**Background**

A cooperative of small tea gardens makes premium green tea from single young shoots. Hand pickers are scarce in the few spring weeks that matter, and trimmers take leaf of every age. The cooperative wants a self-propelled robot that straddles one hedge, finds the young shoots and cuts them one by one. Members will service it with ordinary hand tools.

**Goals**

- Pick 1,500 shoots an hour, over the hedge's full width in one pass.
- Cut stems that need 10 N at the edge, and hold each shoot until it is dropped for collection.
- Carry a payload of 1 kg at a picking head.
- See shoots equally well in full sun and under cloud.
- Work 4 hours on a charge at an average of 600 W, from a 48 V supply.
- Travel at 0.5 m/s, and climb and hold on a 10° slope.
- Keep the picked shoots in view; emptying needs no tools.
- Cost no more than €30,000 to build, at ten machines a year.

**Constraints**

- Rows are 1.25 to 1.45 m apart, with furrows 450 mm wide between hedges. Hedge tops are 700 to 800 mm high.
- Whatever runs in a furrow stays 25 mm clear of the leaf on both sides.
- Mean ground pressure is at most 25 kPa, as the soil is wet in spring.
- Mass is at most 550 kg. The shed door is 2.0 m wide and 2.1 m high.
- It works in mud and light rain.
- Emergency stops follow ISO 13850, with one at each end of the machine. Any of them cuts power to every drive.
- The operator's laptop, 356 x 240 mm, rides on the machine.
- The maker is a small builder of farm machinery with a general metal shop. Its suppliers offer castings, mouldings, pressings, printed parts, gears, composites, textiles, coatings and motion components.

# The design

**What the garden fixes**

I work with a mass of 425 to 475 kg and size everything for 475 kg, or 4.66 kN. A 10° slope plus 10% rolling resistance needs 4.66 × (0.174 + 0.10) = 1.28 kN of pull. A shear needs 10 N on each of two opposed edges. Each arm is allowed 5 kg beyond its elbow, payload included.

| Choice | Taken | Alternative, and why it loses |
|---|---|---|
| Ground drive | two rubber tracks, 150 wide | four tyres with 150 x 100 patches: 4.66 kN / 0.06 m² = 78 kPa |
| Row width | one sliding leg | fixed gauge, centred on the hedge: wide rows need at least 1,436 mm, narrow rows at most 1,406 mm |
| Picking | two arms | one arm: 900 shoots an hour, and 1,093 mm to the far edge |
| Wrist | levelled by rods | powered levelling: one more motor, reducer and driver per arm |
| Light | cloth roof | lamps: sunlight brings about 1 kW/m², against 600 W for the whole machine |

**Two furrows, one hedge**

Each track lies on the ground for 784 mm, so the pressure is 4.66 kN / (2 × 0.784 × 0.15 m²) = 20 kPa. The sprocket's pitch radius is 109 mm. Four road rollers and an idler turn on axles held at both ends, between an inner plate and an outer guard.

The portal's cross frame is a box ladder of 70 x 70 x 3 tube. The left leg is bolted to it. The right leg carries a housing that slides along it on four rollers and acetal wear strips. Travel of -95 to +270 mm gives a gauge of 1,193 to 1,558 mm.

A Tr30 x 6 screw moves the leg. Its lead angle is atan(6 / 27π) = 4°, below the friction angle of about 6°, so it holds without a brake, though vibration may make it creep: to be tested. The nut floats 1 mm each way, so the screw only pushes and pulls. At the drive's 4 kN peak the ground reaction tilts the housing by 4 × 1.125 = 4.5 kN m. Over the 240 mm between rollers that is 18.8 kN, or 9.4 kN on each 3204 bearing, rated 12.5 kN static.

**Reaching every shoot**

The arms stand at diagonally opposite corners, one ahead of the frame and one behind it, so they work clear of each other. Links of 330 and 370 mm give 733 mm of reach with the wrist level with the shoulder. Over a 700 mm hedge the wrist hangs 408 mm lower, which leaves √(683² − 408²) + 50 = 598 mm. In 1.45 m rows the two base axes are 1,186 mm apart across the row, so the arms overlap by 10 mm. The near edge is reached by turning the base.

Both shoulder motors sit on the turret. One turns the upper arm. The other works the forearm through a 76 mm crank and a rod, so no motor rides on the elbow. Two more rods keep the head upright.

| Axis | Needed | Available, rated / peak |
|---|---|---|
| Track, each | 1.28 kN / 2 × 0.109 m = 70 N m | 120 / 250 N m |
| Width | 0.6 × half the weight = 1.4 kN | 2 / 4 kN |
| Base turn | 5 kg at 0.7 m, 180°/s in 0.25 s: 31 N m | 29 / 56 N m |
| Shoulder | 49 N × 0.33 m = 16 N m | 29 / 56 N m |
| Elbow | 49 N × 0.37 m = 18 N m | 29 / 56 N m |
| Head turn | inertia only, as its axis is upright | 1 / 2.5 N m |
| Shear | 2 × 10 N × 0.066 m = 1.3 N m | 1.6 / 2.5 N m |

All six main arm axes use a 200 W servo on the same 80:1 strain wave reducer. At 3,000 rpm the motor gives 200 W / 314 rad/s = 0.64 N m, and 0.64 × 80 is 51 N m before losses. The reducer's 29 N m is the limit. Its crossed roller bearing carries the joint.

**Cutting and keeping a shoot**

Two geared jaws close under a 34 mm mouth, and their blades pass each other by 5 mm. A small fan above the mouth is meant to hold the shoot. Suction at the head avoids a hose across every joint. Each bin rides with its own arm, 712 and 502 mm from the base axis, so changing the width never moves it out of reach. The bins are clear acrylic on thumb screws.

**Power, stops and cables**

Each running unit holds a 48 V, 30 Ah battery, low down. Either stop button opens the contactors of both units; the drives lose their supply and the brakes close. Absolute encoders on the arm joints and the width remove the need for homing.

A slack conduit loop lets each turret turn. Leads cross the elbow and wrist close to their axes. An energy chain on a tray inside the cross frame takes up the width travel.

**Ten machines a year**

No tool or pattern pays at this volume, so the cost aim settles on stock sections, cut plate and milled billet.

| Pieces | Material | Process, and what it asks |
|---|---|---|
| Frames, legs, pedestals | S235 | sawn tube and laser-cut plate, welded; vents in most closed tubes |
| Battery boxes | S235 sheet, 2 mm | laser-cut and folded; inside radius equals thickness; end flanges welded in and ground flush |
| Sprockets | 450 HB wear plate | laser-cut flat ring |
| Arm bases, cheeks, lugs | aluminium 6061-T6 | cut plate or milled billet; inside corners take a cutter |
| Links | carbon tube | bought, cut, bonded and cross-pinned |
| Jaw gears | aluminium 7075-T6 | turned and hobbed |
| Blades | stainless 420 | laser-cut, hardened, ground |
| Head bodies, hoods | PA12 | powder printed; no tooling |
| Roof | stainless tube, polyester | welded; cut and sewn |

Motors, reducers, tracks, bearings, batteries, cameras and enclosures are bought.

**Building and servicing**

1. Weld and coat the frames, then fit the boxes, wheels and tracks.
2. Bolt the cross frame to the left unit and fit the width drive.
3. Slide the right unit on, then fit its rollers.
4. Bolt on the pedestals, then the arms built on the bench.
5. Add the junction boxes, bins, laptop tray and roof.

A battery comes out behind one screwed cover, once the four screws under its floor are undone. A track comes off once its guard is removed and its idler slackened. Both jobs take ordinary hand tools.

**Check against the brief**

| Target | Verdict |
|---|---|
| 1,500 shoots/h | to be tested; a 4 s cycle gives 1,800, but the model's motion adds 2 s of driving and aiming, which gives 1,200. Those 2 s must fall to 0.8 s a shoot |
| Full hedge width | met, with 10 mm overlap at the worst height and pitch |
| 10 N cut | met for the 0.3 s that the jaws take to close: 1.6 / (2 × 0.066) = 12 N; the servo can't hold that torque |
| Holding the shoot | to be tested |
| 1 kg payload | met if the arm's own parts beyond the elbow weigh at most 4 kg, still to be added up: the 5 kg allowance needs 18 of 29 N m |
| Sun and cloud | to be tested |
| 4 h at 600 W | to be tested: 2.88 kWh covers the 2.4 needed only if neither side averages above 360 W; the laptop loads only the right |
| 0.5 m/s; 10° slope | met on speed, 0.57 m/s, and pull; holding to be tested |
| Bins | met: clear, on thumb screws |
| Rows and hedge height | met: gauge as above, 848 mm clear under the laptop tray |
| 25 mm from leaf | not shown for the running units: 32 mm at least with the gauge set to the row pitch leaves 7 mm for steering error, which has to be worked out; nor for the rear cloth drape, which hangs over the neighbour in narrow rows. Over an 800 mm hedge its hem must end at least 800 + 25 + 13 = 838 mm up, the last 13 for treads sunk in wet soil, and it ends at 840. Sewing and sag can use up those 2 mm, so the hem must rise; that lets in a little more low sun |
| 25 kPa | met, 20 kPa |
| 550 kg | met on the estimate; to be weighed |
| Door | met: 1.80 m wide at most, 1.83 m high |
| Mud and light rain | to be tested; water that passes the battery cover could short the 48 V inside, so a spray test comes before release. At each box end a 20 mm flange with two screws presses the gasket; a bare 2 mm edge would leave it 303 mm without a screw. The flanges shorten the opening from 856 to 816 mm, and the battery needs 400. The laptop's socket strip and adapter lie open and loose on the deck; they need a fixed, sealed box |
| Stops | met in the circuit; ISO 13850 to be tested, and its PL c worked out, as nothing detects a welded contactor; each needs a mirror contact, wired into its relay's reset circuit |
| Laptop | met: the tray is 380 x 310 mm |
| €30,000 | not costed, so a priced parts list must come before release; shared arm drives, rod levelling and tool-free processes serve it |

The cranks have no guard, and the arm joints have no hard stops. Before release each crank needs a cover whose slot for the swinging rod keeps fingers out, and the base, shoulder and elbow need stops that can halt a moving arm at peak torque; their size, and the room they take from rods and leads, have to be worked out. The model lacks the crank covers and the arm stops.

These weak spots stay open:

- With the elbow folded, the crank stands 23° from its rod. Full peak torque would put 56 / (0.076 × sin 23°) = 1.9 kN on a 608 bearing rated about 1.4 kN static, so the controller must cap the torque at 40 N m wherever crank and rod are within 35° of one line: 40 / (0.076 × sin 23°) = 1.35 kN. The model lacks this cap, and a closing brake would ignore it; the brake's load on the bearing has to be worked out.
- The lead screw's rotation could loosen its end screw, which keeps the nut on; it needs a positive lock.
- The 0.025 mm press on the track wheels' bearings takes up some of their running clearance; if too little is left, they must be C3 bearings.
- Some jaw gears may bind until the servo is shifted in its screw holes.

design.py (build123d, millimetres) builds the pieces and their assembly, and ends with product, the parts list, where each made piece names the folder of its shop programs. Its other words: bodies: what moves as one, the first standing still; joins: how the copies of a body hold; joints: a tree, each at 0 in the pose drawn; stops: copies that meet at the end of a range; loops: pins that close a linkage; couples: gears, screws, belts and cables; cables: drawn only; order: each copy with the way it comes from, and how far; show: about six seconds of the product at work; yearly: how many are made in a year; spec: the ratings, loads, sizes and flows of such a product; drives: what moves each axis; tools: tool points with their payload. Part 1 of 5:

FILE: design.py
"""Row-straddling tea shoot picker: a tracked portal, two linkage arms and a cloth roof."""
import math
from collections import defaultdict
from functools import cache

from build123d import *


X, Y, Z = Vector(1, 0, 0), Vector(0, 1, 0), Vector(0, 0, 1)
CUT, KEEP = Mode.SUBTRACT, Mode.INTERSECT
ON_BASE = (Align.CENTER, Align.CENTER, Align.MIN)
CLEAR = {3: 3.4, 4: 4.5, 5: 5.5, 6: 6.6, 8: 9, 10: 11}  # ISO 273 medium
LEAD_IN, PILOT_PLAY, PRESS, SHAFT_PRESS, WHEEL_PRESS, PIN_PLAY = 0.5, 0.04, 0.02, 0.008, 0.025, 0.02
PIN_SHORT, PIN_TAPER, PIN_TAPER_L = 0.5, 0.5, 2  # pins and axles end short of the stack that they clamp, in a lead-in
DOWEL_D, DOWEL_L = 4, 12
DOWEL_TIGHT, DOWEL_SLIP, DOWEL_DEPTH = DOWEL_D - PRESS, DOWEL_D + PIN_PLAY, DOWEL_L / 2 + 3
DOWEL_SLOT_L, DOWEL_SLOT_DEPTH = DOWEL_D + 1, DOWEL_L / 2 + 1
SEAL_T, SEAL_SET, BONDED_T = 1.5, 1.2, 1  # flat rubber seals, free and fitted; bonded sealing washers
RIVET_NUTS = {4: (6, 10, 5), 6: (9, 14, 6)}  # outside, length, plain bore ahead of the thread
SLEEVE_D = {8: 14, 10: 18}  # where a bolt crosses a hollow section
BEARINGS = {"688": (8, 10.6, 16, 5), "608": (8, 12.5, 22, 7), "6002": (15, 20.4, 32, 9), "6004": (20, 27, 42, 12),
            "3204": (20, 29, 47, 20.6)}  # bore, inner ring, outside, width; all are sealed, 2RS
SEAL_SUNK = 0.3
EDGE_BREAK = 0.3  # on cut edges that a hand meets

# Running unit: x outward from the side beam's outer face, y toward its arm
LEFT_X, RIGHT_X = -812, 290
BEAM_W = {"left": 80, "right": 100}
BEAM_H, BEAM_WALL, BEAM_TOP, BEAM_HALF = 80, 4, 738, 378
SOCKET_Y, SOCKET_L, SOCKET_PIN_Z = BEAM_HALF + BEAM_H / 2, 155, 694
POST, POST_WALL, POST_GAP, CAP_T = 70, 3, 5, 3
TRACK_POST_Z, TRACK_BEAM, TRACK_RIB_Y = (175, 660), 60, (-140, 0, 140)
GUARD, GUARD_Y, GUARD_Z = 50, 515, (170, 356)
DECK_Z, DECK_W, RIM_W, RIM_H, RIM_HALF = 672, 185, 50, 40, 336
RIM_BOLT_X, RIM_BOLT_Y = 100, RIM_HALF - RIM_W / 2
SIDE_RAIL, SIDE_RAIL_HALF, SIDE_RAIL_BOLT_Y, SIDE_RAIL_CORE, GUY_Y, GUY_EYE_Z = 30, 830, 200, 6.8, -797, 15
BOX_T, BOX_X, BOX_FLOOR, BOX_SKIRT, BOX_HALF, BOX_LIP, GASKET_T, GASKET_SET = 2, 4, 366, 340, 428, 30, 3, 2
BOX_PROFILE = [(DECK_W - 3, DECK_Z - BOX_LIP), (DECK_W - 3, DECK_Z - 1), (BOX_X + 1, DECK_Z - 1),
               (BOX_X + 1, BOX_FLOOR + 1), (DECK_W - 3, BOX_FLOOR + 1), (DECK_W - 3, BOX_SKIRT)]
BOX_FLANGE_W, FLANGE_SCREW_Z = 20, (452, 553)  # the flanges press the gasket at the box's ends
LIP_SCREWS = [(y, z) for y in range(-405, 406, 135) for z in (BOX_SKIRT + 11, DECK_Z - 18)]
COVER_SCREWS = LIP_SCREWS + [(s * (BOX_HALF - BOX_FLANGE_W / 2), z) for s in (-1, 1) for z in FLANGE_SCREW_Z]
GLAND_D, GLAND_HOLE, TRUNK_D, CONDUIT_D, CABLE_D = 32, 32.5, 38, 28, 14  # M32 x 1.5 entries
GLAND_X, LINK_Y, SERVICE_Y, POWER_Y, CAMERA_Y, WALL_GLAND, END_GLAND = 88, 4, 58, 112, 166, (250, 626), (135, 620)
DECK_GLANDS = [(GLAND_X, y) for y in (LINK_Y, SERVICE_Y, POWER_Y, CAMERA_Y)]
STOP_AT, SOCKET_AT, STRIP_AT, ADAPTER_AT = (152, 626), (105, 573), (70, -150), (125, -385)
# Electrics in the battery box
DECK_BAR_T, CHARGE_AT, CHARGE_POST = 6, (50, 636), (-48, 165)
BATTERY, BATTERY_AT, BATTERY_HOLES = (160, 400, 225), (98, 180), [(x, y) for x in (-55, 55) for y in (-170, 170)]
CONTACTOR_AT, RELAY_AT, FUSES_AT, DRIVER_AT, CONTROLLER_AT = (115, -300), (152, -130), (130, -220), (-160, 570), (-315, 550)
CONVERTER_AT, CONVERTER_POSTS = {"control": (-160, 450), "drive": (-315, 430)}, [(-40, 20), (-15, 20), (40, 20)]
RELAY_POSTS = [(12, -36), (0, -18), (-12, -36), (12, 10), (-12, 30)]
FUSE_POSTS = [(11, -18), (-11, -18), (11, 18), (-33, 18), (-33, -18), (-11, 18), (33, 18)]
MAIN_AT, MAIN_L, MAIN_POSTS, RESET_AT, DRAIN_AT, DRAIN_D = (138, 478), 53, (-8, 8), (156, 530), (60, -405), 12
PAIR = [(0, -25), (0, 25)]

# Track
TRACK_X, TRACK_W, TRACK_T, TREAD_H, GUIDE_H = 93, 150, 12, 13, 18
LINK, SPROCKET_TEETH, SPROCKET_T, TOOTH_H, STRAIGHT_LINKS = 49, 14, 12, 11, 16
WHEEL_R = SPROCKET_TEETH * LINK / (2 * math.pi) - TRACK_T / 2  # the track keeps its pitch at the cords, in the middle of the band
WHEEL_Y, WHEEL_Z = STRAIGHT_LINKS * LINK / 2, WHEEL_R + TRACK_T + TREAD_H
ROAD_R, ROAD_W, ROAD_Y = 50, 70, (-210, -70, 70, 210)
ROAD_Z = ROAD_R + TRACK_T + TREAD_H
PLATE_T, OUTER_T, AXLE_X, AXLE_L, AXLE_D = 8, 6, 3, 180, 20
HUB_PCD, DRUM_D, SPROCKET_PCD, LUG_T, LUG_W, LUG_Y = 96, 140, 156, 12, 22, 52
TAKE_UP, JACK_L, LIP_SEAL_T = (-12, 25), 60, 7
AXLE_COLLAR, TRACK_TIE_D, TRACK_TIES = 25, 40, [(-140, 155), (140, 155)]

# Cross frame
FRAME_X, FRAME_HALF, FRAME_Z, FRAME_END_T = (-738, 674), 140, (950, 1300), 10
FRAME_MID, RAIL_Y = sum(FRAME_Z) / 2, FRAME_HALF - POST / 2
RAIL_Z, WINDOW_H = (FRAME_Z[0] + POST / 2, FRAME_Z[1] - POST / 2), FRAME_Z[1] - FRAME_Z[0] - 2 * POST
LOCK_HOLE, LOCK_X = 13, range(-85, 657, 57)
FRAME_BOLT_Y, FRAME_BOLT_Z = 119, (1045, 1205)
LEG_TOP, BULKHEAD_X, BULKHEAD_T = 1297, -215, 10
FACING_X, FACING_W, FACING_T, PAD_X, PAD, STILE = (-10, 668), 40, 2.5, FRAME_X[0] + 24, 36, (30, 12)
STAND_X, STAND_T, STAND_H, STAND_SCREWS = -570, 3, 178, (-22, 22)
STAND_PROFILE = [(-14, STAND_T / 2), (20, STAND_T / 2), (20, STAND_H)]
# Cable way between the lower rails
DUCT_X, DUCT_Z, DUCT_T = (-540, FRAME_X[1]), 957, 2
CHAIN_Y, CHAIN_Z, CHAIN_D, CHAIN_TURN = (46, -40), DUCT_Z + DUCT_T + CONDUIT_D / 2, 24, 510
ANCHOR_X, CHAIN_POST_X, CHAIN_END_L, DROP_X, DROP_HOLE = 390, 300, 30, 212, 20
ANCHOR_SCREWS, CHAIN_POST_SCREWS = [(0, -14), (0, 14)], [(-8, 0), (8, 0)]
DUCT_TIES = [(x, CHAIN_Y[0]) for x in range(-500, 301, 200)] + [(x, CHAIN_Y[1]) for x in (-510, -470)]

# Sliding leg
LEG_X, HOUSING_L, HOUSING_T, HOUSING_IN, HOUSING_H = RIGHT_X - 50, 320, 8, 151, 380
HOUSING_OUT, PORTAL_TOP = HOUSING_IN + HOUSING_T, 1400
PORTAL_OUT, HOUSING_FLOOR = HOUSING_OUT + POST, FRAME_MID - HOUSING_H / 2 - HOUSING_T
ROLLER_D, ROLLER_L, ROLLER_MOUTH, ROLLER_PLAY = 60, 280, 4, 0.5  # the frame lies on the upper rollers; the lower ones take its tilt
ROLLER_Z = (WINDOW_H - ROLLER_D) / 2
ROLLER_AT = [(x, z) for x in (-120, 120) for z in (ROLLER_PLAY - ROLLER_Z, ROLLER_Z)]
BOSS, BOSS_T, WASHER_T, AXLE_BORE = 62, 20, 3, AXLE_D + 0.1
STRIP_Z, STRIP_T, STRIP_SCREWS = RAIL_Z[1] - FRAME_MID, 8, (-102, 102)
HOUSING_LOCKS = [s * (x - LEG_X) for s in (-1, 1) for x in LOCK_X[7:9]]
BRACE, BRACE_FOOT, BRACE_LEAN = 30, 20, 12
SCREW_D, SCREW_LEAD, SCREW_X, NUT_X, NUT_PLATE_T, NUT_PCD = 30, 6, (-22, 395), 113, 20, 64  # Tr30 x 6
NUT_D, NUT_L, NUT_FLANGE_D, NUT_FLANGE_T, NUT_BUSH_D, KEEPER_T, NUT_SHIM_T = 45, 40, 84, 12, 10, 5, 1
NUT_FLOAT, NUT_BUSH_L = 1, NUT_FLANGE_T + 0.2  # the nut floats twice the guides' play, so the screw only pushes and pulls
WIDTH_MOTOR_L, WIDTH_MOTOR_D, WIDTH_MOTOR_PCD, COUPLING_L, CROSS_PIN_AT, WIDTH_RANGE, WIDTH_SPEED = 90, 104, 96, 51, 12, (-95, 270), 10
BELL_D, BELL_BORE, BELL_FLANGE_T, BELL_PCD, BELL_CAP_T, BELL_CAP_PCD, COLLAR_3204 = 70, 42, 10, 88, 5, 58, 27
BELL_X, KEYWAY, KEY_TOP = BULKHEAD_X + BULKHEAD_T + WIDTH_MOTOR_L, (6, 12.8), 12.5  # DIN 6885, for a 20 shaft
BELL_L, JOURNAL_L = SCREW_X[0] - BELL_CAP_T - BELL_X, BELL_CAP_T + BEARINGS["3204"][3]
SET_SCREW_X = SCREW_X[0] - JOURNAL_L - COUPLING_L + CROSS_PIN_AT

# Pedestal
PEDESTAL_X, PEDESTAL_Z, PEDESTAL_T, PEDESTAL_BEAM_H, FLANGE_T = -39, 1058, 10, 80, 8
ARM_Y, LEG_FACE = {"left": 352, "right": 462}, {"left": FRAME_HALF, "right": PORTAL_OUT}
PEDESTAL_END, PEDESTAL_BOLT_X, PEDESTAL_BOLT_Z = {"left": 456, "right": 542}, (-17, 17), 1072
FOOT_BOLTS = [(x, y) for x in (-46, 70) for y in (-45, 45)]

# Arm: x toward the hedge, z up from the pedestal, J1 on the origin
BASE_X, BASE_Y, BASE_WALL, BASE_T, BASE_H, FOOT_X, FOOT_Y = 60, 73, 10, 12, 141, 88, 88
BASE_TOP = BASE_T + BASE_H
BASE_SCREWS = [(x, y) for x in (-35, 35) for y in (-68, 68)] + [(-55, 0), (55, 0)]
WALL_DOWELS, CHEEK_DOWELS, DISC_DOWELS, OUTPUT_DOWEL = (-50, 50), (-37, 37), [(-36, 0), (36, 0)], (18, 30)
BASE_SEATS, BASE_SLOTS = ([(s * x, s * (BASE_Y - BASE_WALL / 2)) for s in (-1, 1)] for x in WALL_DOWELS)  # one of each for a side
REDUCER_D, REDUCER_PILOT, REDUCER_FLANGE, REDUCER_PCD, OUTPUT_D, OUTPUT_Z, OUTPUT_PCD = 79, 63, 8, 71, 48, 16, 27  # size 17 strain wave unit
ADAPTER_L, SERVO, SERVO_FLAT, SERVO_PILOT, SERVO_PCD, SERVO_SHAFT, ARM_RATIO = 26, 60, 19.5, 50, 70, 14, 80  # 60 frame servo flange
SHAFT_SHOULDER, SHAFT_L, HUB_WASHER_T = 4, 25, 2
TURRET_Z, TURRET_T, CHEEK_Y, CHEEK_T, CHEEK_R, SHOULDER_Z = 184, 12, 62, 12, 42, 275
CHEEK_H, CHEEK_SCREWS, CLEAT_Z, CLEAT_T = SHOULDER_Z - TURRET_Z - TURRET_T, (-26, 26), -38, 5
SADDLE_Y, SADDLE_SCREWS, SADDLE_T, HARNESS_OUT, TRUNK_END_D, TRUNK_TIE_Y = 56, (-28, 28), 3, 22.5, 44, (-130, -162)
TRUNK_X, TRUNK_Z = -CHEEK_R - CLEAT_T - TRUNK_END_D / 2, SHOULDER_Z + CLEAT_Z
UPPER, FORE, CRANK, LEVEL, REACH_LEVER = 330, 370, 76, 70, 88
TURN, LIFT, DROP = -8, 26, -69
CRANK_LEAD, LEVEL_ANGLE, REACH_ANGLE = 174, 102, 8
TUBE_D, TUBE_BORE, ROD_D, ROD_BORE, GLUE_GAP, BAND_D, BAND_W = 35, 31, 14, 10, 0.2, 38, 5
TUBE_PIN_D, TUBE_PIN_AT, ROD_PIN_D, ROD_PIN_AT = 3, 18, 2, 10  # cross pins clock the two ends of each bonded link
LUG_R, LUG_H, HUB_R, COLLAR_D, TUBE_START, SPIGOT_L, LEVER_T, LEVER_R = 20, 40, 28, 39, 50, 36, 10, 12
UPPER_Y, ROCKER_Y, FORE_Y, BARREL_L, PIN_D, SHIM_T = 60, 19, -35, 53, 15, 1
EYE_R, EYE_T, EYE_SEAT, ROD_START, ROD_SPIGOT = 15, 14, 10.5, 24, 20
J4_X, J4_Y, J4_PCD, SHELF_T, HEAD_DROP = 50, -13, 32, 8, 25
EYE_AT, EYE_DIP, HOOD_SCREWS, EYE_WAY = (118, 125), 50, [(-42, 138), (42, 138)], (20, 134)
PLUG_WAY, USB_SOCKET, HEAD_SOCKET_Z, HOOD_WALL = 18, (8.4, 2.6, 6.2), 11.5, 2.5  # USB Type-C; its moulded plug is 14 across the corners

# Head: z down from its top, J4 on the origin
CAGE, CAGE_H, FAN, FAN_H, MOUTH_D, MOUTH_WALL, MOUTH_Z = 56, 62, 40, 28, 34, 2.5, -195
JAW_Z, JAW_X, JAW_T, JAW_L, JAW_HUB_R, JAW_BAR, JAW_BAR_T = -134, 21, 8, 66, 16.5, (6, 16), 6
JAW_MODULE, JAW_TEETH, BACKLASH, GEAR_T, GEAR_HUB, GEAR_PCD = 1, 36, 0.06, 6, 20, 26
JAW_Y, DRIVE_HUB_L, IDLE_HUB_L, HORN_BOSS, HORN_SCREWS = JAW_MODULE * JAW_TEETH / 2, 6, 21, 8, [(0, -7), (0, 7)]
SHEAR_X, SHEAR_T, SHEAR_Y = 44, 4, -12
SHEAR_SCREWS, HORN_FACE = [(SHEAR_Y, 27), (SHEAR_Y, 42)], JAW_X + JAW_T + GEAR_T - SHEAR_X - SHEAR_T
SERVO_EARS = [(x, 10 + y) for x in (-5, 5) for y in (-24, 24)]  # standard 40 x 20 servo
BLADE_L, BLADE_W, BLADE_T, BLADE_BEVEL, BLADE_HOLES = 40, 18, 1, 20, [(-10, 13), (10, 13)]
BLADE_LAP, BLADE_GAP, BLADE_SHIM_T = 2.5, 0.05, 0.5  # each edge passes the middle, flat face to flat face; the shim is chosen to give the gap
FAN_SCREWS = [(-16, -16), (16, 16)]
HEAD_HOOD, HEAD_HOOD_W = [(-28, -3), (-100, -43), (-100, -100), (-28, -62)], 76
HEAD_HOOD_SCREWS = [(-16, -46), (16, -46)]

# Junction box on the back of each base: x along the row, y up, z out from the base
CASE, CASE_AT, CASE_D, LID_D, CASE_WALL = (182, 265), (6, 14.5), 100, 22, 3
CASE_SCREWS, CASE_WAY = [(x, y) for x in (-50, 50) for y in (24, 128)], (-49, 52)
WAY_LEADS = {d: (CASE_WAY[0], CASE_WAY[1] + y) for d, y in ((5, -10), (7, 0), (4, 10))}  # by their diameters
LID_SCREWS = [(CASE_AT[0] + x * (CASE[0] / 2 - 8), CASE_AT[1] + y * (CASE[1] / 2 - 8)) for x in (-1, 1) for y in (-1, 1)]
ELBOW_AT, CASE_GLAND, CASE_DRAIN = (35, 72), (26, 66), (-45, CASE_AT[1] - CASE[1] / 2, 30)
PANEL, PANEL_T, DRIVER_X, DRIVER_Y, DRIVER_TABS, DRIVER_TAB_T = (146, 244), 4, (-27, 0, 27), 62, 60, 2.5
BOARD, BOARD_AT, BOARD_T, STANDOFF_L = (100, 64), (6, -56), 1.6, 10
BOARD_IN, BOARD_OUT, BOARD_LINK = (43, -2), (-43, 0), (28, -27)
BOARD_HOLES = [(x * (BOARD[0] / 2 - 5), y * (BOARD[1] / 2 - 5)) for x in (-1, 1) for y in (-1, 1)]

# Roof
ROOF_TUBE, ROOF_WALL, LADDER_Y, LADDER_FOOT = 30, 1.2, (-40, 93), 935
ROOF_X, LADDER_HALF = (sum(FRAME_X) - POST) / 2, (FRAME_X[1] - FRAME_X[0] + POST + ROOF_TUBE) / 2 + FRAME_END_T
RUNG_Z, LADDER_BOLT_Z, LADDER_SPARE_Z = (950, 1320, 1525), (1061, 1242), (985, 1152, 1345, 1435)
ARCH_R, CROWN, ARCH_ANGLE, BOW_Y, ROOF_HALF = 3100, 1778, 15, (-810, 0, 810), 825
PURLIN_R = ARCH_R - 1.5 * ROOF_TUBE
PURLIN_ANGLE = math.degrees(math.asin(LADDER_HALF / PURLIN_R))
PURLIN_UNDER = CROWN - ARCH_R + (PURLIN_R * math.cos(math.radians(PURLIN_ANGLE)) - ROOF_TUBE / 2 / math.cos(math.radians(PURLIN_ANGLE)))
STRUT_Z, STRUT_RUN, STRUT_RISE, STRUT_BLOCK_L = 1480, 500, 12, 60
CLOTH_T, CLOTH_HALF, VALANCE_Y, EAVE, TIE_W, TIE_T, TIE_ANGLES = 0.8, 850, 840, 812, 16, 1, (-11, 0, 11)
CLOTH_R = ARCH_R + TIE_T  # it lies on its ties
EAVE_Z = CROWN - ARCH_R + (CLOTH_R + CLOTH_T / 2) / math.cos(math.radians(ARCH_ANGLE)) - EAVE * math.tan(math.radians(ARCH_ANGLE))
COVER_PROFILE = [(-834, 1430), (-886, 1602), (-EAVE, EAVE_Z), (0, EAVE_Z + EAVE * math.tan(math.radians(ARCH_ANGLE))), (EAVE, EAVE_Z), (EAVE + 6, 1428)]
COVER_RADII = [35, 10, CLOTH_R, 6]
HEM_W, LEFT_HEM = 45, [(-CLOTH_HALF, 1520), (-690, 1528), (-490, 1525), (-365, 1470), (-180, 1434), (CLOTH_HALF, 1434)]
RIGHT_HEM = [(-CLOTH_HALF, 1453), (CLOTH_HALF, 1431)]
CORNER_FLAP = [(-CLOTH_HALF, 1655), (-CLOTH_HALF, 1570), (-790, 1500), (-715, 1500), (-805, 1590), (-780, 1655)]
FRONT_HEM = [(-890, 1521), (-520, 1515), (-215, 1527), (55, 1540), (320, 1531), (500, 1495), (665, 1463), (830, 1453)]
REAR_HEM = [(-890, 1445), (-460, 1490), (0, 1515), (460, 1470), (830, 1430)]
VALANCE_PROFILE = [(-890 + 86 * k + 20 * (k % 3 == 1), 7 * (-1) ** k) for k in range(21)]
VALANCE_RADII = [150] * (len(VALANCE_PROFILE) - 2)
DRAPE_Y, DRAPE_PROFILE, DRAPE_RADII = 775, [(535 + 59 * k, 16 * (-1) ** k) for k in range(6)], [40] * 4
DRAPE_OUTLINE = [(551, 1770), (551, 840), (764, 840), (791, 1110), (808, 1420), (808, 1590), (730, 1590), (730, 1770)]
FURL_L, FURL_AT, FURL_PROFILE = 460, (-10.5, -810), [(-10, 0), (30, 0), (30, 60), (-28, 60), (-28, 5), (23, 5), (23, 51), (-7, 51)]
FURL_RADII = [27, 27, 26, 24, 21, 21]

# Laptop tray, name plate and bins
TRAY_AT, TRAY_YAW, TRAY_TILT, TRAY_W, TRAY_L, TRAY_T, TRAY_RISE, TRAY_FOOT = (261, -303, 848), 9, 15, 380, 310, 4, 90, 48
TRAY_PROFILE = [(-TRAY_L * math.cos(math.radians(TRAY_TILT)), TRAY_RISE - TRAY_L * math.sin(math.radians(TRAY_TILT))), (0, TRAY_RISE), (0, TRAY_T / 2), (TRAY_FOOT, TRAY_T / 2)]
TRAY_SCREWS, TRAY_STOPS, TRAY_STOP_H, TRAY_BEND = [(28, -8), (28, 32)], [(-115, -292), (115, -292)], 21, 6
STOP_ROD_D, STOP_ROD_L, STOP_ROD_AT, TRAY_HOLE_D, TRAY_HOLES = 5, 340, (-5.5, 10), 6, [(x, -302) for x in range(-175, 176, 14)]
TRAY_CORNER_R, TRAY_STOP_D, SPOT_FACE_D, SPOT_FACE_X = 2, 20, 6, -5  # a stop's cross drill starts on a spot face
BRACKET_T, BRACKET_W, BRACKET_SCREWS = 6, 90, [(-25, -50), (25, -50)]
BRACKET_PROFILE = [(BRACKET_T / 2, -72), (BRACKET_T / 2, -BRACKET_T / 2), (108, -BRACKET_T / 2)]
LAPTOP, LAPTOP_FRONT, LID_LEAN = (356, 240, 20), -282, 22
SIGN, SIGN_T, SIGN_Z, SIGN_SCREWS, SIGN_STAND = (296, 116), 3, 1194, (-48, 48), 18
BIN, BIN_T, BIN_Z, BIN_SCREWS, BIN_SCREW_Z = (120, 98, 170), 3, 905, (-15, 15), 155
BIN_X = (-72, -220)  # each bin rides with its own arm, 712 and 502 from J1 at every width; the arms reach 733
BIN_ROD_D, BIN_ROD_Z, BIN_ROD_OUT, BIN_CLAMP, UPRIGHT_T, UPRIGHT_SCREWS = 12, (925, 1165), 22, (46, 30, 20), 4, (-18, 18)
UPRIGHT_PROFILE = [(36, BIN_ROD_Z[1] + UPRIGHT_T / 2), (UPRIGHT_T / 2, BIN_ROD_Z[1] + UPRIGHT_T / 2), (UPRIGHT_T / 2, BIN_ROD_Z[0] - UPRIGHT_T / 2), (36, BIN_ROD_Z[0] - UPRIGHT_T / 2)]
BIN_PROFILE = [(BIN_T / 2, BIN[2]), (BIN_T / 2, BIN_T / 2), (BIN[1] - BIN_T / 2, BIN_T / 2), (BIN[1] - BIN_T / 2, BIN[2])]
CLAMP_FACE, HANGER_Z, HANGER_T, HANGER_SCREWS = 18, 935, 10, (LEG_X - 30, LEG_X + 30)


# ---------------------------------------------------------------- features

def sin(angle):
    return math.sin(math.radians(angle))


def cos(angle):
    return math.cos(math.radians(angle))


def tan(angle):
    return math.tan(math.radians(angle))


def polar(r, angle):
    return r * cos(angle), r * sin(angle)


def circle_of(count, pcd, start=0):
    return [polar(pcd / 2, start + 360 * k / count) for k in range(count)]


OUTPUT_SCREWS, TRUNK_LEADS = circle_of(6, OUTPUT_PCD), circle_of(5, 16, 54)


def level(points, z):
    return [(x, y, z) for x, y in points]


def frame(origin, x=X, z=Z):
    return Location(Plane(origin=origin, x_dir=x, z_dir=z))


def block(x0, x1, y0, y1, z0, z1, mode=Mode.ADD):
    with Locations(((x0 + x1) / 2, (y0 + y1) / 2, (z0 + z1) / 2)):
        Box(abs(x1 - x0), abs(y1 - y0), abs(z1 - z0), mode=mode)


def pegs(points, way, d, length, mode=Mode.ADD):
    with Locations(*[Plane(origin=p, z_dir=way) for p in points]):
        Cylinder(d / 2, length, align=ON_BASE, mode=mode)


def holes(points, way, d, depth):
    pegs(points, way, d, depth, CUT)


def disc(d, z0, z1, mode=Mode.ADD):
    pegs([(0, 0, z0)], Z, d, z1 - z0, mode)


def countersink(points, way, d, mouth):
    with Locations(*[Plane(origin=p, z_dir=way) for p in points]):
        Cone(mouth / 2, d / 2, (mouth - d) / 2, align=ON_BASE, mode=CUT)


def seat(z, way, d, depth):
    """A bore on the z axis with a lead-in."""
    holes([(0, 0, z)], way, d, depth)
    countersink([(0, 0, z)], way, d, d + 2 * LEAD_IN)


def dowel_seats(points, way, depth):
    """The slip holes that go over dowels."""
    holes(points, way, DOWEL_SLIP, depth)
    countersink(points, way, DOWEL_SLIP, DOWEL_D + 2 * LEAD_IN)


def dowel_slots(points, z, way):
    """Slots along x for the second dowel of a pair: they clock the piece, and take up the error in the dowels' distance."""
    with BuildSketch() as slots:
        with Locations(*points):
            SlotOverall(DOWEL_SLOT_L, DOWEL_SLIP)
    extrude(Plane.XY.offset(z) * slots.sketch, DOWEL_SLOT_DEPTH, dir=way, mode=CUT)
    chamfer(edges(Select.LAST).filter_by_position(Axis.Z, z - 0.1, z + 0.1), LEAD_IN)


def outline(points, radius=0):
    with BuildSketch() as sketch:
        Polygon(*points, align=None)
        if radius:
            fillet(sketch.vertices(), radius)
    return sketch.sketch


def rounded(x0, x1, y0, y1, radius=0):
    return outline([(x0, y0), (x1, y0), (x1, y1), (x0, y1)], radius)


def layer(sketch, z0, z1, mode=Mode.ADD, plane=Plane.XY):
    extrude(plane.offset(z0) * sketch, z1 - z0, dir=plane.z_dir, mode=mode)


def turned(points):
    """A body of revolution about z from (diameter, z) corners."""
    revolve(Plane.XZ * outline([(d / 2, z) for d, z in points]), Axis.Z)


def sleeve(d, bore, length, edge=0.3):
    turned([(bore, 0), (d - 2 * edge, 0), (d, edge), (d, length - edge), (d - 2 * edge, length), (bore, length)])


def box_tube(w, h, wall, length, start=0, end=0):
    """Hollow section along z; start and end are the mitres."""
    layer(rounded(-w / 2, w / 2, -h / 2, h / 2, 2 * wall), -w, length + w)
    layer(rounded(wall - w / 2, w / 2 - wall, wall - h / 2, h / 2 - wall, wall), -w, length + w, CUT)
    s = w / 2 + 1
    layer(outline([(-s, -s * tan(start)), (s, s * tan(start)), (s, length + s * tan(end)), (-s, length - s * tan(end))]), -h, h, KEEP, Plane.XZ)


def dress(cut):
    """Breaks cut edges of a piece that neither the tumbler nor a chamfer mill can take; they are filed or brushed at the bench."""
    chamfer(cut, EDGE_BREAK)


def rims(part):
    """The edges of a piece's lowest and highest face."""
    levels = part.edges().group_by(Axis.Z)
    return levels[0] + levels[-1]


def levers(hub, arms, tip=LEVER_R):
    """A hub with tapered arms, each (length, angle)."""
    with BuildSketch() as sketch:
        Circle(hub)
        for length, angle in arms:
            end, flank = Vector(polar(length, angle)), math.degrees(math.acos((hub - tip) / length))
            Polygon(polar(hub, angle - flank), end + polar(tip, angle - flank), end + polar(tip, angle + flank), polar(hub, angle + flank), align=None)
            with Locations(end):
                Circle(tip)
    return sketch.sketch


def blended(sketch, radius):
    """The sketch with its sharp inside corners rounded for the cutter."""
    face = sketch.faces()[0]
    around = [Vector(polar(0.05, a)) for a in range(5, 360, 15)]
    inside = [v for v in face.vertices() if sum(face.is_inside(Vector(v) + step) for step in around) > 13]
    return face.fillet_2d(radius, inside)


def folds(profile, t, radii, side):
    """One face of a folded sheet as lines and arcs; the profile is its middle, the radii are inside."""
    points = [Vector(p) for p in profile]
    ways = [(b - a).normalized() for a, b in zip(points, points[1:])]
    edges, here = [], points[0] + Z.cross(ways[0]) * side * t / 2
    for corner, before, after, radius in zip(points[1:], ways, ways[1:], radii):
        back = (radius + t / 2) * tan(before.get_angle(after) / 2)
        a, b = corner - before * back + Z.cross(before) * side * t / 2, corner + after * back + Z.cross(after) * side * t / 2
        edges += [Edge.make_line(here, a), Edge.make_tangent_arc(a, before, b)]
        here = b
    return edges + [Edge.make_line(here, points[-1] + Z.cross(ways[-1]) * side * t / 2)]


def folded(profile, t, radii, y0, y1):
    """Sheet folded to a profile in x and z, from y0 to y1."""
    one, other = folds(profile, t, radii, 1), folds(profile, t, radii, -1)
    ends = [Edge.make_line(one[0] @ 0, other[0] @ 0), Edge.make_line(one[-1] @ 1, other[-1] @ 1)]
    layer(Face(Wire(one + other + ends)), -y1, -y0, plane=Plane.XZ)


# ---------------------------------------------------------------- running units

def side_beam(w):
    with BuildPart() as part:
        box_tube(w, BEAM_H, BEAM_WALL, 2 * BEAM_HALF)
        dress(rims(part))
        holes([(w / 2, 0, BEAM_HALF + y) for y in (-235, -185, 185, 235)], -X, 9, BEAM_WALL)
    return part.part


def make_side_beam_left():
    return side_beam(BEAM_W["left"])


def make_side_beam_right():
    return side_beam(BEAM_W["right"])


def socket(w):
    pin = SOCKET_PIN_Z - BEAM_TOP + SOCKET_L
    with BuildPart() as part:
        box_tube(w, BEAM_H, BEAM_WALL, SOCKET_L)
        holes([(-w / 2, 0, pin)], X, CLEAR[8], w)
        holes([(0, y * BEAM_H / 2 - (y > 0) * BEAM_WALL, z) for y in (-1, 1) for z in (pin, pin - 90)], Y, 11, BEAM_WALL)
    return part.part


def make_socket_left():
    return socket(BEAM_W["left"])


def make_socket_right():
    return socket(BEAM_W["right"])


def track_post(w):
    with BuildPart() as part:
        box_tube(w - 2 * POST_GAP, POST, POST_WALL, TRACK_POST_Z[1] - TRACK_POST_Z[0])
        dress(rims(part))
    return part.part


def make_track_post_left():
    return track_post(BEAM_W["left"])


def make_track_post_right():
    return track_post(BEAM_W["right"])


def make_track_beam():  # takes the track's side and tipping loads to the posts, in torsion
    length = 2 * (SOCKET_Y + POST_GAP - BEAM_WALL) - POST
    with BuildPart() as part:
        box_tube(TRACK_BEAM, TRACK_BEAM, POST_WALL, length)
        holes([(0, TRACK_BEAM / 2, 60)], -Y, 6.6, POST_WALL)  # weld vent and drain
    return part.part


def make_track_rib():
    with BuildPart() as part:
        layer(outline([(0, 0), (0, -115), (10, -115), (TRACK_BEAM - 8, -10), (TRACK_BEAM - 8, 0)]), 0, OUTER_T)
    return part.part


def make_guard_socket():
    length = GUARD_Z[1] - GUARD_Z[0]
    with BuildPart() as part:
        box_tube(GUARD, GUARD, POST_WALL, length)
        holes([(0, -GUARD / 2, z) for z in (20, length - 20)], Y, 9, GUARD)
    return part.part


def make_rim_rail():
    length = 2 * RIM_HALF - RIM_W
    with BuildPart() as part:
        box_tube(RIM_W, RIM_H, POST_WALL, length, -45, 45)
        holes([(RIM_W / 2, 0, length / 2 + y) for y in (-SIDE_RAIL_BOLT_Y, SIDE_RAIL_BOLT_Y)], -X, CLEAR[6], POST_WALL)
        holes([(-RIM_W / 2, 0, length / 2 + y) for y in (-SIDE_RAIL_BOLT_Y, SIDE_RAIL_BOLT_Y)], X, 13, POST_WALL)
    return part.part


def make_rim_tie():
    with BuildPart() as part:
        box_tube(RIM_W, RIM_H, POST_WALL, DECK_W - RIM_W / 2, end=45)
        holes([(0, -RIM_H / 2, RIM_BOLT_X)], Y, SLEEVE_D[8], RIM_H)
    return part.part


def make_side_rail():
    """30 series T-slot section, slot 8."""
    h = SIDE_RAIL / 2
    slot = outline([(h + 1, -4), (h + 1, 4), (h - 2.2, 4), (h - 2.2, 8.2), (h - 4.5, 8.2), (h - 9, 3.7), (h - 9, -3.7), (h - 4.5, -8.2), (h - 2.2, -8.2), (h - 2.2, -4)])
    with BuildPart() as part:
        layer(rounded(-h, h, -h, h), 0, 2 * SIDE_RAIL_HALF)
        for angle in range(0, 360, 90):
            layer(Rot(0, 0, angle) * slot, 0, 2 * SIDE_RAIL_HALF, CUT)
        holes([(0, 0, 0)], Z, SIDE_RAIL_CORE, 14)
        holes([(0, 0, 2 * SIDE_RAIL_HALF)], -Z, SIDE_RAIL_CORE, 14)
    return part.part


def make_rail_cap():
    h = SIDE_RAIL / 2
    with BuildPart() as part:
        layer(rounded(-h, h, -h, h, 2), 0, CAP_T)
        disc(SIDE_RAIL_CORE + 2 * PRESS, -10, 0)
    return part.part


def make_eye_bolt():
    with BuildPart() as part:
        disc(6, -8, 0)
        disc(16, 0, 6)
        with Locations(Plane(origin=(0, 0, GUY_EYE_Z), z_dir=X)):
            Torus(9, 2.5)
    return part.part


def make_slot_nut():
    half = [(3.8, 0.5), (3.8, 2.2), (7.8, 2.2), (7.8, 4.4), (5, 7.2)]
    with BuildPart() as part:
        layer(outline(half + [(-x, z) for x, z in half[::-1]]), -10, 10, plane=Plane.XZ)
        disc(6, 0, 8, CUT)
    return part.part


def plain_tube(d, bore, length):
    with BuildPart() as part:
        disc(d, 0, length)
        disc(bore, 0, length, CUT)
    return part.part


def make_rim_sleeve():
    return plain_tube(SLEEVE_D[8], CLEAR[8], RIM_H)


def make_post_sleeve():
    return plain_tube(SLEEVE_D[8], CLEAR[8], POST)


def make_frame_sleeve():
    return plain_tube(SLEEVE_D[10], CLEAR[10], POST)


def make_upright_sleeve():
    return plain_tube(SLEEVE_D[8], CLEAR[8], ROOF_TUBE)


def make_deck_bar():
    with BuildPart() as part:
        layer(rounded(BOX_X + 3 * BOX_T, DECK_W - 4 * BOX_T, -20, 20, 2), 0, DECK_BAR_T)
        holes([(RIM_BOLT_X, 0, 0)], Z, CLEAR[8], DECK_BAR_T)
    return part.part


def axle_holes(t):
    holes([(y, ROAD_Z, 0) for y in ROAD_Y], Z, CLEAR[10], t)
    with Locations((sum(TAKE_UP) / 2 - WHEEL_Y, WHEEL_Z, 0)):  # the idler's take-up
        Box(TAKE_UP[1] - TAKE_UP[0], CLEAR[10], 2 * t, mode=CUT)
    holes([(x - WHEEL_Y, WHEEL_Z, 0) for x in TAKE_UP], Z, CLEAR[10], t)


def make_track_plate():
    half = [(470, 50), (545, 150), (545, 350), (350, 350), (300, 240)]
    with BuildPart() as part:
        layer(outline(half + [(-x, y) for x, y in half[::-1]], 10), 0, PLATE_T)
        axle_holes(PLATE_T)
        holes([(WHEEL_Y + x, WHEEL_Z + y, 0) for x, y in circle_of(4, HUB_PCD, 45)], Z, CLEAR[10], PLATE_T)
        holes([(WHEEL_Y, WHEEL_Z, 0)], Z, 30, PLATE_T)
    return part.part


def make_track_guard():
    with BuildPart() as part:
        layer(outline([(-455, 100), (-400, 50), (260, 50), (290, 80), (290, 150), (255, 185), (-420, 185), (-455, 150)], 10), 0, OUTER_T)
        axle_holes(OUTER_T)
        holes(level(TRACK_TIES, 0), Z, CLEAR[10], OUTER_T)
    return part.part


def make_track_tie():  # carries the guard, so that each axle is held at both ends
    with BuildPart() as part:
        disc(TRACK_TIE_D, 0, AXLE_L)
        holes([(0, 0, AXLE_L)], -Z, 10, 28)
    return part.part


def make_axle_spacer():  # clamped on the inner ring; the lip seal runs on it
    with BuildPart() as part:
        sleeve(AXLE_COLLAR, AXLE_D, (AXLE_L - ROAD_W) / 2 + LIP_SEAL_T, 1)
    return part.part


def make_lip_seal():
    return plain_tube(BEARINGS["6004"][2], AXLE_COLLAR, LIP_SEAL_T)


def make_tension_lug():
    with BuildPart() as part:
        layer(rounded(0, LUG_W, -15, 15, 1), 0, LUG_T)
        holes([(12, 0, 0)], Z, 8, LUG_T)
    return part.part


def make_sprocket():
    tooth = outline([(WHEEL_R - 3, -9), (WHEEL_R + TOOTH_H, -4), (WHEEL_R + TOOTH_H, 4), (WHEEL_R - 3, 9)])
    with BuildPart() as part:
        disc(2 * WHEEL_R, 0, SPROCKET_T)
        for k in range(SPROCKET_TEETH):
            layer(Rot(0, 0, 90 + 360 * k / SPROCKET_TEETH) * tooth, 0, SPROCKET_T)
        disc(DRUM_D + 0.4, 0, SPROCKET_T, CUT)
        holes(level(circle_of(6, SPROCKET_PCD), 0), Z, CLEAR[8], SPROCKET_T)
    return part.part


def bearing_wheel(d, length, bore, size, press, mouth):
    _, _, outside, width = BEARINGS[size]
    with BuildPart() as part:
        sleeve(d, bore, length, 1)
        seat(0, Z, outside - press, width + mouth)
        seat(length, -Z, outside - press, width + mouth)
    return part.part


def make_road_roller():
    return bearing_wheel(2 * ROAD_R, ROAD_W, 36, "6004", WHEEL_PRESS, LIP_SEAL_T)


def make_idler():
    return bearing_wheel(2 * WHEEL_R, ROAD_W, 36, "6004", WHEEL_PRESS, LIP_SEAL_T)


def make_track_axle():
    land, end = ROAD_W / 2 - LIP_SEAL_T, (AXLE_L - PIN_SHORT) / 2
    shoulder = land - BEARINGS["6004"][3]
    half = [(AXLE_COLLAR, shoulder), (AXLE_D + SHAFT_PRESS, shoulder), (AXLE_D + SHAFT_PRESS, land - 1), (AXLE_D - 0.4, land), (AXLE_D - 0.4, end - 1), (AXLE_D - 2.4, end), (0, end)]
    with BuildPart() as part:
        turned(half + [(d, -z) for d, z in half[::-1]])
        holes([(0, 0, end)], -Z, 10, 28)
        holes([(0, 0, -end)], Z, 10, 28)
    return part.part


def track_stations(shift):
    """Places at every link round the inside of the track: x along it, y outward."""
    places = []
    for side in (0, 180):
        places += [Rot(0, 0, side) * Pos(-WHEEL_Y + (k + shift) * LINK, WHEEL_R) for k in range(STRAIGHT_LINKS)]
        places += [Rot(0, 0, side) * Pos(WHEEL_Y, 0) * Rot(0, 0, -360 * (k + shift) / SPROCKET_TEETH) * Pos(0, WHEEL_R) for k in range(SPROCKET_TEETH // 2)]
    return places


def make_track():
    def row(points, shift):
        face = outline(points).faces()[0]
        return Sketch([place * face for place in track_stations(shift)])

    with BuildSketch() as band:
        SlotCenterToCenter(2 * WHEEL_Y, 2 * (WHEEL_R + TRACK_T))
        add(row([(-13, TRACK_T - 2), (13, TRACK_T - 2), (8, TRACK_T + TREAD_H), (-8, TRACK_T + TREAD_H)], 0.5))
        SlotCenterToCenter(2 * WHEEL_Y, 2 * WHEEL_R, mode=CUT)
    guides = row([(-5, -GUIDE_H), (5, -GUIDE_H), (11, 2), (-11, 2)], 0.5)
    with BuildPart() as part:
        layer(band.sketch, -TRACK_W / 2, TRACK_W / 2)
        layer(guides, ROAD_W / 2 + 2, ROAD_W / 2 + 15)
        layer(guides, -ROAD_W / 2 - 15, -ROAD_W / 2 - 2)
        layer(row([(-11, -2), (11, -2), (7, TRACK_T + 1), (-7, TRACK_T + 1)], 0), -10, 10, CUT)
    return part.part


def make_track_motor():
    with BuildPart() as part:
        disc(130, 0, 57)
        disc(60, 57, 120)
        holes(level(circle_of(4, HUB_PCD, 45), 0), Z, 10, 22)
    return part.part


def make_track_drum():
    face = TRACK_X - SPROCKET_T / 2 - AXLE_X
    with BuildPart() as part:
        turned([(60.2, 57.2), (DRUM_D, 57.2), (DRUM_D, face - 12), (176, face - 12), (176, face), (DRUM_D, face), (DRUM_D, 152), (DRUM_D - 10, 157), (0, 157), (0, 120.2), (60.2, 120.2)])
        holes(level(circle_of(6, SPROCKET_PCD), face), -Z, 8, 12)
    return part.part


def shifted(points, by):
    return [(x + by[0], y + by[1]) for x, y in points]


FLOOR_UNITS = [("Battery", BATTERY_AT, BATTERY_HOLES), ("Contactor", CONTACTOR_AT, PAIR), ("Fuse block", FUSES_AT, PAIR), ("Safety relay", RELAY_AT, PAIR)]
WALL_UNITS = [("Track driver", DRIVER_AT), *[("Converter", at) for at in CONVERTER_AT.values()], ("Controller", CONTROLLER_AT)]


def make_battery_box():
    with BuildPart() as part:
        folded(BOX_PROFILE, BOX_T, [BOX_T] * 4, -BOX_HALF, BOX_HALF)
        holes(level(DECK_GLANDS, DECK_Z), -Z, GLAND_HOLE, BOX_T)
        holes([(RIM_BOLT_X, y, DECK_Z) for y in (-RIM_BOLT_Y, RIM_BOLT_Y)], -Z, CLEAR[8], BOX_T)
        holes([(BOX_X, *WALL_GLAND)], X, GLAND_HOLE, BOX_T)
        holes([(x, y, BOX_FLOOR) for _, at, points in FLOOR_UNITS for x, y in shifted(points, at)], Z, CLEAR[6], BOX_T)
        holes([(*DRAIN_AT, BOX_FLOOR)], Z, DRAIN_D + 0.5, BOX_T)
        holes([(BOX_X, y, z) for _, at in WALL_UNITS for y, z in shifted(PAIR, at)], X, CLEAR[6], BOX_T)
        holes([(DECK_W - BOX_T, y, z) for y, z in LIP_SCREWS], -X, 3.3, BOX_T)
    return part.part


def box_end(cutouts):
    with BuildPart() as part:
        layer(rounded(BOX_X, DECK_W - BOX_T, BOX_SKIRT - 2 * BOX_T, DECK_Z, 2 * BOX_T), 0, BOX_T)
        dress(rims(part))
        for at, d in cutouts:
            holes([(*at, 0)], Z, d, BOX_T)
    return part.part


def make_box_end():
    return box_end([(END_GLAND, GLAND_HOLE), (CHARGE_AT, 22.5)])


def make_box_panel():
    return box_end([(STOP_AT, 22.5), (SOCKET_AT, 22.5), (RESET_AT, 22.5), (MAIN_AT, GLAND_HOLE)])  # IEC 60947-5-1 holes for 22 mm devices


def make_box_flange():
    with BuildPart() as part:
        layer(rounded(0, BOX_FLANGE_W, BOX_FLOOR + BOX_T, DECK_Z - BOX_LIP), 0, BOX_T)
        holes([(BOX_FLANGE_W / 2, z, 0) for z in FLANGE_SCREW_Z], Z, 3.3, BOX_T)
    return part.part


def make_box_cover():
    with BuildPart() as part:
        layer(rounded(-BOX_HALF - BOX_T, BOX_HALF + BOX_T, BOX_SKIRT, DECK_Z - 2, 2), 0, BOX_T)
        holes(level(COVER_SCREWS, 0), Z, 4.5, BOX_T)
    return part.part


def make_cover_gasket():
    with BuildPart() as part:
        layer(rounded(-BOX_HALF - BOX_T, BOX_HALF + BOX_T, BOX_SKIRT, DECK_Z - 4, 2), 0, GASKET_T)
        layer(rounded(BOX_FLANGE_W - BOX_HALF, BOX_HALF - BOX_FLANGE_W, BOX_FLOOR - 2, DECK_Z - BOX_LIP, 6), 0, GASKET_T, CUT)
        holes(level(COVER_SCREWS, 0), Z, 4.5, GASKET_T)
    return part.part


def housed_unit(size, tapped, terminals):
    """A bought unit on a tapped base, with terminal posts on top."""
    with BuildPart() as part:
        layer(rounded(-size[0] / 2, size[0] / 2, -size[1] / 2, size[1] / 2, 4), 0, size[2])
        pegs(level(terminals, size[2]), Z, 12, 8)
        holes(level(tapped, 0), Z, 6, 12)
    return part.part


def make_battery():
    return housed_unit(BATTERY, BATTERY_HOLES, [(-40, -175), (40, -175), CHARGE_POST])


def make_contactor():
    return housed_unit((60, 80, 70), PAIR, [(-15, 0), (15, 0)])


def make_fuse_block():
    return housed_unit((90, 66, 50), PAIR, FUSE_POSTS)


def make_safety_relay():
    return housed_unit((45, 100, 110), PAIR, RELAY_POSTS)


def make_track_driver():
    return housed_unit((150, 100, 45), PAIR, [(-50, 30), (0, 30), (50, 30)])


def make_converter():
    return housed_unit((130, 80, 35), PAIR, CONVERTER_POSTS)


def make_controller():
    return housed_unit((140, 120, 50), PAIR, [(x, y) for x in (-45, 0, 45) for y in (-35, 35)])


def hexagon(across):
    return outline([polar(across / 2 / cos(30), 60 * k) for k in range(6)])


def gland(grips, outside):
    with BuildPart() as part:
        disc(GLAND_D, -12, 0)
        layer(hexagon(40), 0, 6)
        disc(outside, 6, 30)
        disc(27, -12, 8, CUT)
        disc(grips + 0.4, 8, 30, CUT)
    return part.part


def make_trunk_gland():
    return gland(TRUNK_D, 44)


def make_conduit_gland():
    return gland(CONDUIT_D, 36)


def make_cable_gland():
    return gland(CABLE_D, 34)


def make_conduit_elbow():
    with BuildPart() as part:
        disc(GLAND_D, -12, 0)
        disc(42, 0, 8)
        disc(38, 8, 28)
        with Locations((0, 0, 28)):
            Sphere(19.2)
        pegs([(0, 0, 28)], -Y, 38, 22)
        pegs([(0, -22, 28)], -Y, 40, 32)
        disc(27, -12, 41, CUT)
        holes([(0, 0, 28)], -Y, 29, 54)
        block(-7, 7, -49, -42, 45, 50, CUT)  # the latch's notch
    return part.part


def locknut(across, d, t):
    with BuildPart() as part:
        layer(hexagon(across), 0, t)
        disc(d, 0, t, CUT)
    return part.part


def make_gland_seal():
    return plain_tube(GLAND_D + 8, GLAND_D + 0.2, SEAL_T)


def make_panel_seal():
    return plain_tube(30, 22.2, SEAL_T)


def make_gland_nut():
    return locknut(41, GLAND_D, 7)


def make_panel_nut():
    return locknut(27, 22, 6)


def make_drain_seal():
    return plain_tube(17, DRAIN_D + 0.2, SEAL_T)


def make_drain_nut():
    return locknut(17, DRAIN_D, 5)


def make_drain_plug():
    with BuildPart() as part:
        disc(DRAIN_D, -10, 0)
        layer(hexagon(17), 0, 7)
    return part.part


def make_main_switch():
    with BuildPart() as part:
        turned([(0, 8 - MAIN_L), (30, 8 - MAIN_L), (30, -12), (GLAND_D, -12), (GLAND_D, 0), (48, 0), (48, 8), (36, 12), (0, 12)])
        layer(rounded(-22, 22, -5, 5, 3), 12, 28)
        pegs([(x, 0, -MAIN_L) for x in MAIN_POSTS], Z, 8, 8)
    return part.part


def make_reset_button():
    with BuildPart() as part:
        turned([(0, -30), (20, -30), (20, -14), (22, -14), (22, 0), (30, 0), (30, 9), (22, 9), (22, 11), (0, 11)])
    return part.part


def make_stop_button():
    with BuildPart() as part:
        turned([(0, -42), (20, -42), (20, -14), (22, -14), (22, 0), (30, 0), (30, 8), (20, 8), (20, 18), (40, 18), (40, 26), (34, 31), (20, 34), (0, 35)])
    return part.part


def make_network_socket():
    with BuildPart() as part:
        turned([(0, -30), (20, -30), (20, -14), (22, -14), (22, 0), (34, 0), (34, 10), (28, 12), (28, 34), (18, 44), (0, 44)])
    return part.part


def make_charge_socket():
    with BuildPart() as part:
        turned([(0, -26), (20, -26), (20, -14), (22, -14), (22, 0), (30, 0), (30, 12), (26, 14), (0, 14)])
    return part.part


def make_power_strip():
    with BuildPart() as part:
        layer(rounded(-42, 42, -110, 110, 12), 0, 44)
        chamfer(part.edges().group_by(Axis.Z)[-1], 3)
        for y in (-65, 0, 65):
            for x in (-9, 9):
                block(x - 1.5, x + 1.5, y - 5, y + 5, 34, 44, CUT)
    return part.part


def make_power_adapter():
    with BuildPart() as part:
        layer(rounded(-22, 22, -36, 36, 6), 0, 24)
    return part.part


# ---------------------------------------------------------------- fixed leg and cross frame

LEG_FRAME_BOLTS = [(-POST / 2, FRAME_BOLT_Y - RAIL_Y, z - BEAM_TOP) for z in FRAME_BOLT_Z]
END_FRAME_BOLTS = [(-POST / 2, FRAME_BOLT_Y - RAIL_Y, z - FRAME_Z[0] - POST) for z in FRAME_BOLT_Z]
LEG_PEDESTAL_BOLTS = [(x, -POST / 2, PEDESTAL_BOLT_Z - BEAM_TOP) for x in PEDESTAL_BOLT_X]
PORTAL_PEDESTAL_BOLTS = [(RIGHT_X + PEDESTAL_X - LEG_X + x, y, z) for x, y, z in LEG_PEDESTAL_BOLTS]


def make_leg_post():
    with BuildPart() as part:
        box_tube(POST, POST, POST_WALL, LEG_TOP - BEAM_TOP)
        holes(LEG_FRAME_BOLTS, X, SLEEVE_D[10], POST)
        holes(LEG_PEDESTAL_BOLTS, Y, SLEEVE_D[8], POST)
    return part.part

def cap(w, h):
    with BuildPart() as part:
        layer(rounded(-w / 2, w / 2, -h / 2, h / 2, 2 * POST_WALL), 0, CAP_T)
    return part.part


def make_leg_cap():
    return cap(POST, POST)


def make_frame_tie():
    length = 2 * FRAME_HALF - 2 * POST
    with BuildPart() as part:
        box_tube(POST, POST, POST_WALL, length)
        holes([(0, POST / 2, length / 2)], -Y, 6.6, POST_WALL)  # weld vent
    return part.part


def make_ladder_pad():
    with BuildPart() as part:
        layer(rounded(-ROOF_TUBE / 2, ROOF_TUBE / 2, RAIL_Z[0] - 10, RAIL_Z[1] + 20, 2), 0, FRAME_END_T)
        holes([(0, z, 0) for z in LADDER_BOLT_Z], Z, 8, FRAME_END_T)
    return part.part


def make_cross_rail():
    with BuildPart() as part:
        box_tube(POST, POST, POST_WALL, FRAME_X[1] - FRAME_X[0])
        holes([(POST / 2, 0, x - FRAME_X[0]) for x in (*LOCK_X, PAD_X)], -X, LOCK_HOLE, POST_WALL)
        holes([(POST / 2, y, BIN_X[0] - FRAME_X[0]) for y in UPRIGHT_SCREWS], -X, RIVET_NUTS[6][0], POST_WALL)
        holes([(0, POST / 2, STAND_X + x - FRAME_X[0]) for x in STAND_SCREWS], -Y, RIVET_NUTS[4][0], POST_WALL)
    return part.part


def make_rail_facing():  # left bright: the wear strips run on it
    with BuildPart() as part:
        layer(rounded(*FACING_X, -FACING_W / 2, FACING_W / 2, 3), 0, FACING_T)
        dress(rims(part))
        holes([(x, 0, 0) for x in LOCK_X if x > FACING_X[0]], Z, LOCK_HOLE, FACING_T)
    return part.part


def make_corner_pad():
    with BuildPart() as part:
        layer(rounded(-PAD / 2, PAD / 2, -PAD / 2, PAD / 2, 2), 0, OUTER_T)
        disc(LOCK_HOLE, 0, OUTER_T, CUT)
    return part.part


def make_end_stile():
    with BuildPart() as part:
        layer(rounded(-STILE[0] / 2, STILE[0] / 2, -WINDOW_H / 2, WINDOW_H / 2), 0, STILE[1])
    return part.part


def make_sensor_stand():
    half = [(34, -1), (34, 18), (22, 18), (22, STAND_H - 16), (70, STAND_H - 16), (70, STAND_H + 1)]
    with BuildPart() as part:
        folded(STAND_PROFILE, STAND_T, [STAND_T], -70, 70)
        layer(outline(half + [(-y, z) for y, z in half[::-1]]), -30, 30, KEEP, Plane.YZ)
        holes([(0, y, z) for y in (-9, 9) for z in range(60, 141, 40)], X, 7, 30)
        holes([(0, y, 0) for y in STAND_SCREWS], Z, CLEAR[4], STAND_T)
    return part.part


def make_cable_tray():
    gap = FRAME_HALF - POST
    with BuildPart() as part:
        layer(rounded(*DUCT_X, -gap, gap), 0, DUCT_T)
        layer(rounded(DROP_X + WIDTH_RANGE[0] - 20, CHAIN_POST_X + WIDTH_RANGE[1] + 25, CHAIN_Y[1] - 10, CHAIN_Y[1] + 10, 4), 0, DUCT_T, CUT)
        holes(level(shifted(ANCHOR_SCREWS, (ANCHOR_X, CHAIN_Y[0])), 0), Z, CLEAR[4], DUCT_T)
        with Locations(*[(x, y + s * (CONDUIT_D + TIE_T) / 2, 0) for x, y in DUCT_TIES for s in (-1, 1)]):
            Box(7, 3, 2 * DUCT_T, mode=CUT)
    return part.part


def make_tray_tie():
    def loop(grow):
        r = CONDUIT_D / 2 + grow
        with BuildSketch() as sketch:
            Circle(r)
            add(rounded(-r, r, -r - DUCT_T, 0))
        return sketch.sketch

    with BuildPart() as part:
        layer(loop(TIE_T), -2.4, 2.4)
        layer(loop(0), -2.4, 2.4, CUT)
    return part.part


def chain_end(foot, stem, points):
    """One end of the energy chain, about the cable that it grips; it stands at the height foot."""
    h = CHAIN_END_L / 2
    with BuildPart() as part:
        layer(rounded(-h, h, -20, 20, 3), -CHAIN_D / 2, CHAIN_D / 2)
        layer(rounded(-h, h, -stem / 2, stem / 2, 3), foot - CHAIN_Z, 0)
        holes([(-h, 0, 0)], X, CABLE_D + 0.2, CHAIN_END_L)
        holes(level(points, foot - CHAIN_Z), Z, 3.4, 14)
    return part.part


def make_chain_anchor():
    return chain_end(DUCT_Z + DUCT_T, 40, ANCHOR_SCREWS)


def make_chain_post():
    return chain_end(HOUSING_FLOOR + HOUSING_T, 16, CHAIN_POST_SCREWS)


def make_floor_grommet():
    with BuildPart() as part:
        turned([(CABLE_D, -3), (DROP_HOLE - 1, -3), (DROP_HOLE + 2, -1), (DROP_HOLE + 2, 0), (DROP_HOLE, 0), (DROP_HOLE, HOUSING_T), (DROP_HOLE + 4, HOUSING_T), (DROP_HOLE + 4, HOUSING_T + 2), (CABLE_D, HOUSING_T + 2)])
    return part.part


def make_end_post():
    with BuildPart() as part:
        box_tube(POST, POST, POST_WALL, WINDOW_H)
        holes(END_FRAME_BOLTS, X, SLEEVE_D[10], POST)
    return part.part


def make_end_plate():
    with BuildPart() as part:
        layer(rounded(-FRAME_HALF, FRAME_HALF, *FRAME_Z, 6), 0, FRAME_END_T)
        holes([(y, z, 0) for y in LADDER_Y for z in LADDER_BOLT_Z], Z, 8, FRAME_END_T)
    return part.part


def make_bulkhead():
    with BuildPart() as part:
        layer(rounded(4 - FRAME_HALF, FRAME_HALF - 4, -WINDOW_H / 2, WINDOW_H / 2), 0, BULKHEAD_T)
        holes(level(circle_of(4, WIDTH_MOTOR_PCD, 45), 0), Z, CLEAR[8], BULKHEAD_T)
        holes([(0, 0, 0)], Z, 20, BULKHEAD_T)
    return part.part


def make_width_motor():
    with BuildPart() as part:
        disc(120, 0, 14)
        disc(WIDTH_MOTOR_D, 14, WIDTH_MOTOR_L)
        disc(BELL_BORE, WIDTH_MOTOR_L, WIDTH_MOTOR_L + 3)
        holes(level(circle_of(4, WIDTH_MOTOR_PCD, 45), 0), Z, 8, 13)
        holes(level(circle_of(4, BELL_PCD, 45), WIDTH_MOTOR_L), -Z, 6, 13)
        disc(20.2, WIDTH_MOTOR_L - 30, WIDTH_MOTOR_L + 3, CUT)
    return part.part


def make_width_motor_shaft():
    end = WIDTH_MOTOR_L + 40
    with BuildPart() as part:
        turned([(0, WIDTH_MOTOR_L - 29.8), (20, WIDTH_MOTOR_L - 29.8), (20, end - 1), (18, end), (0, end)])
        block(0, KEY_TOP, -2.98, 2.98, end - 24, end - 2)  # DIN 6885 key, 6 x 6
    return part.part
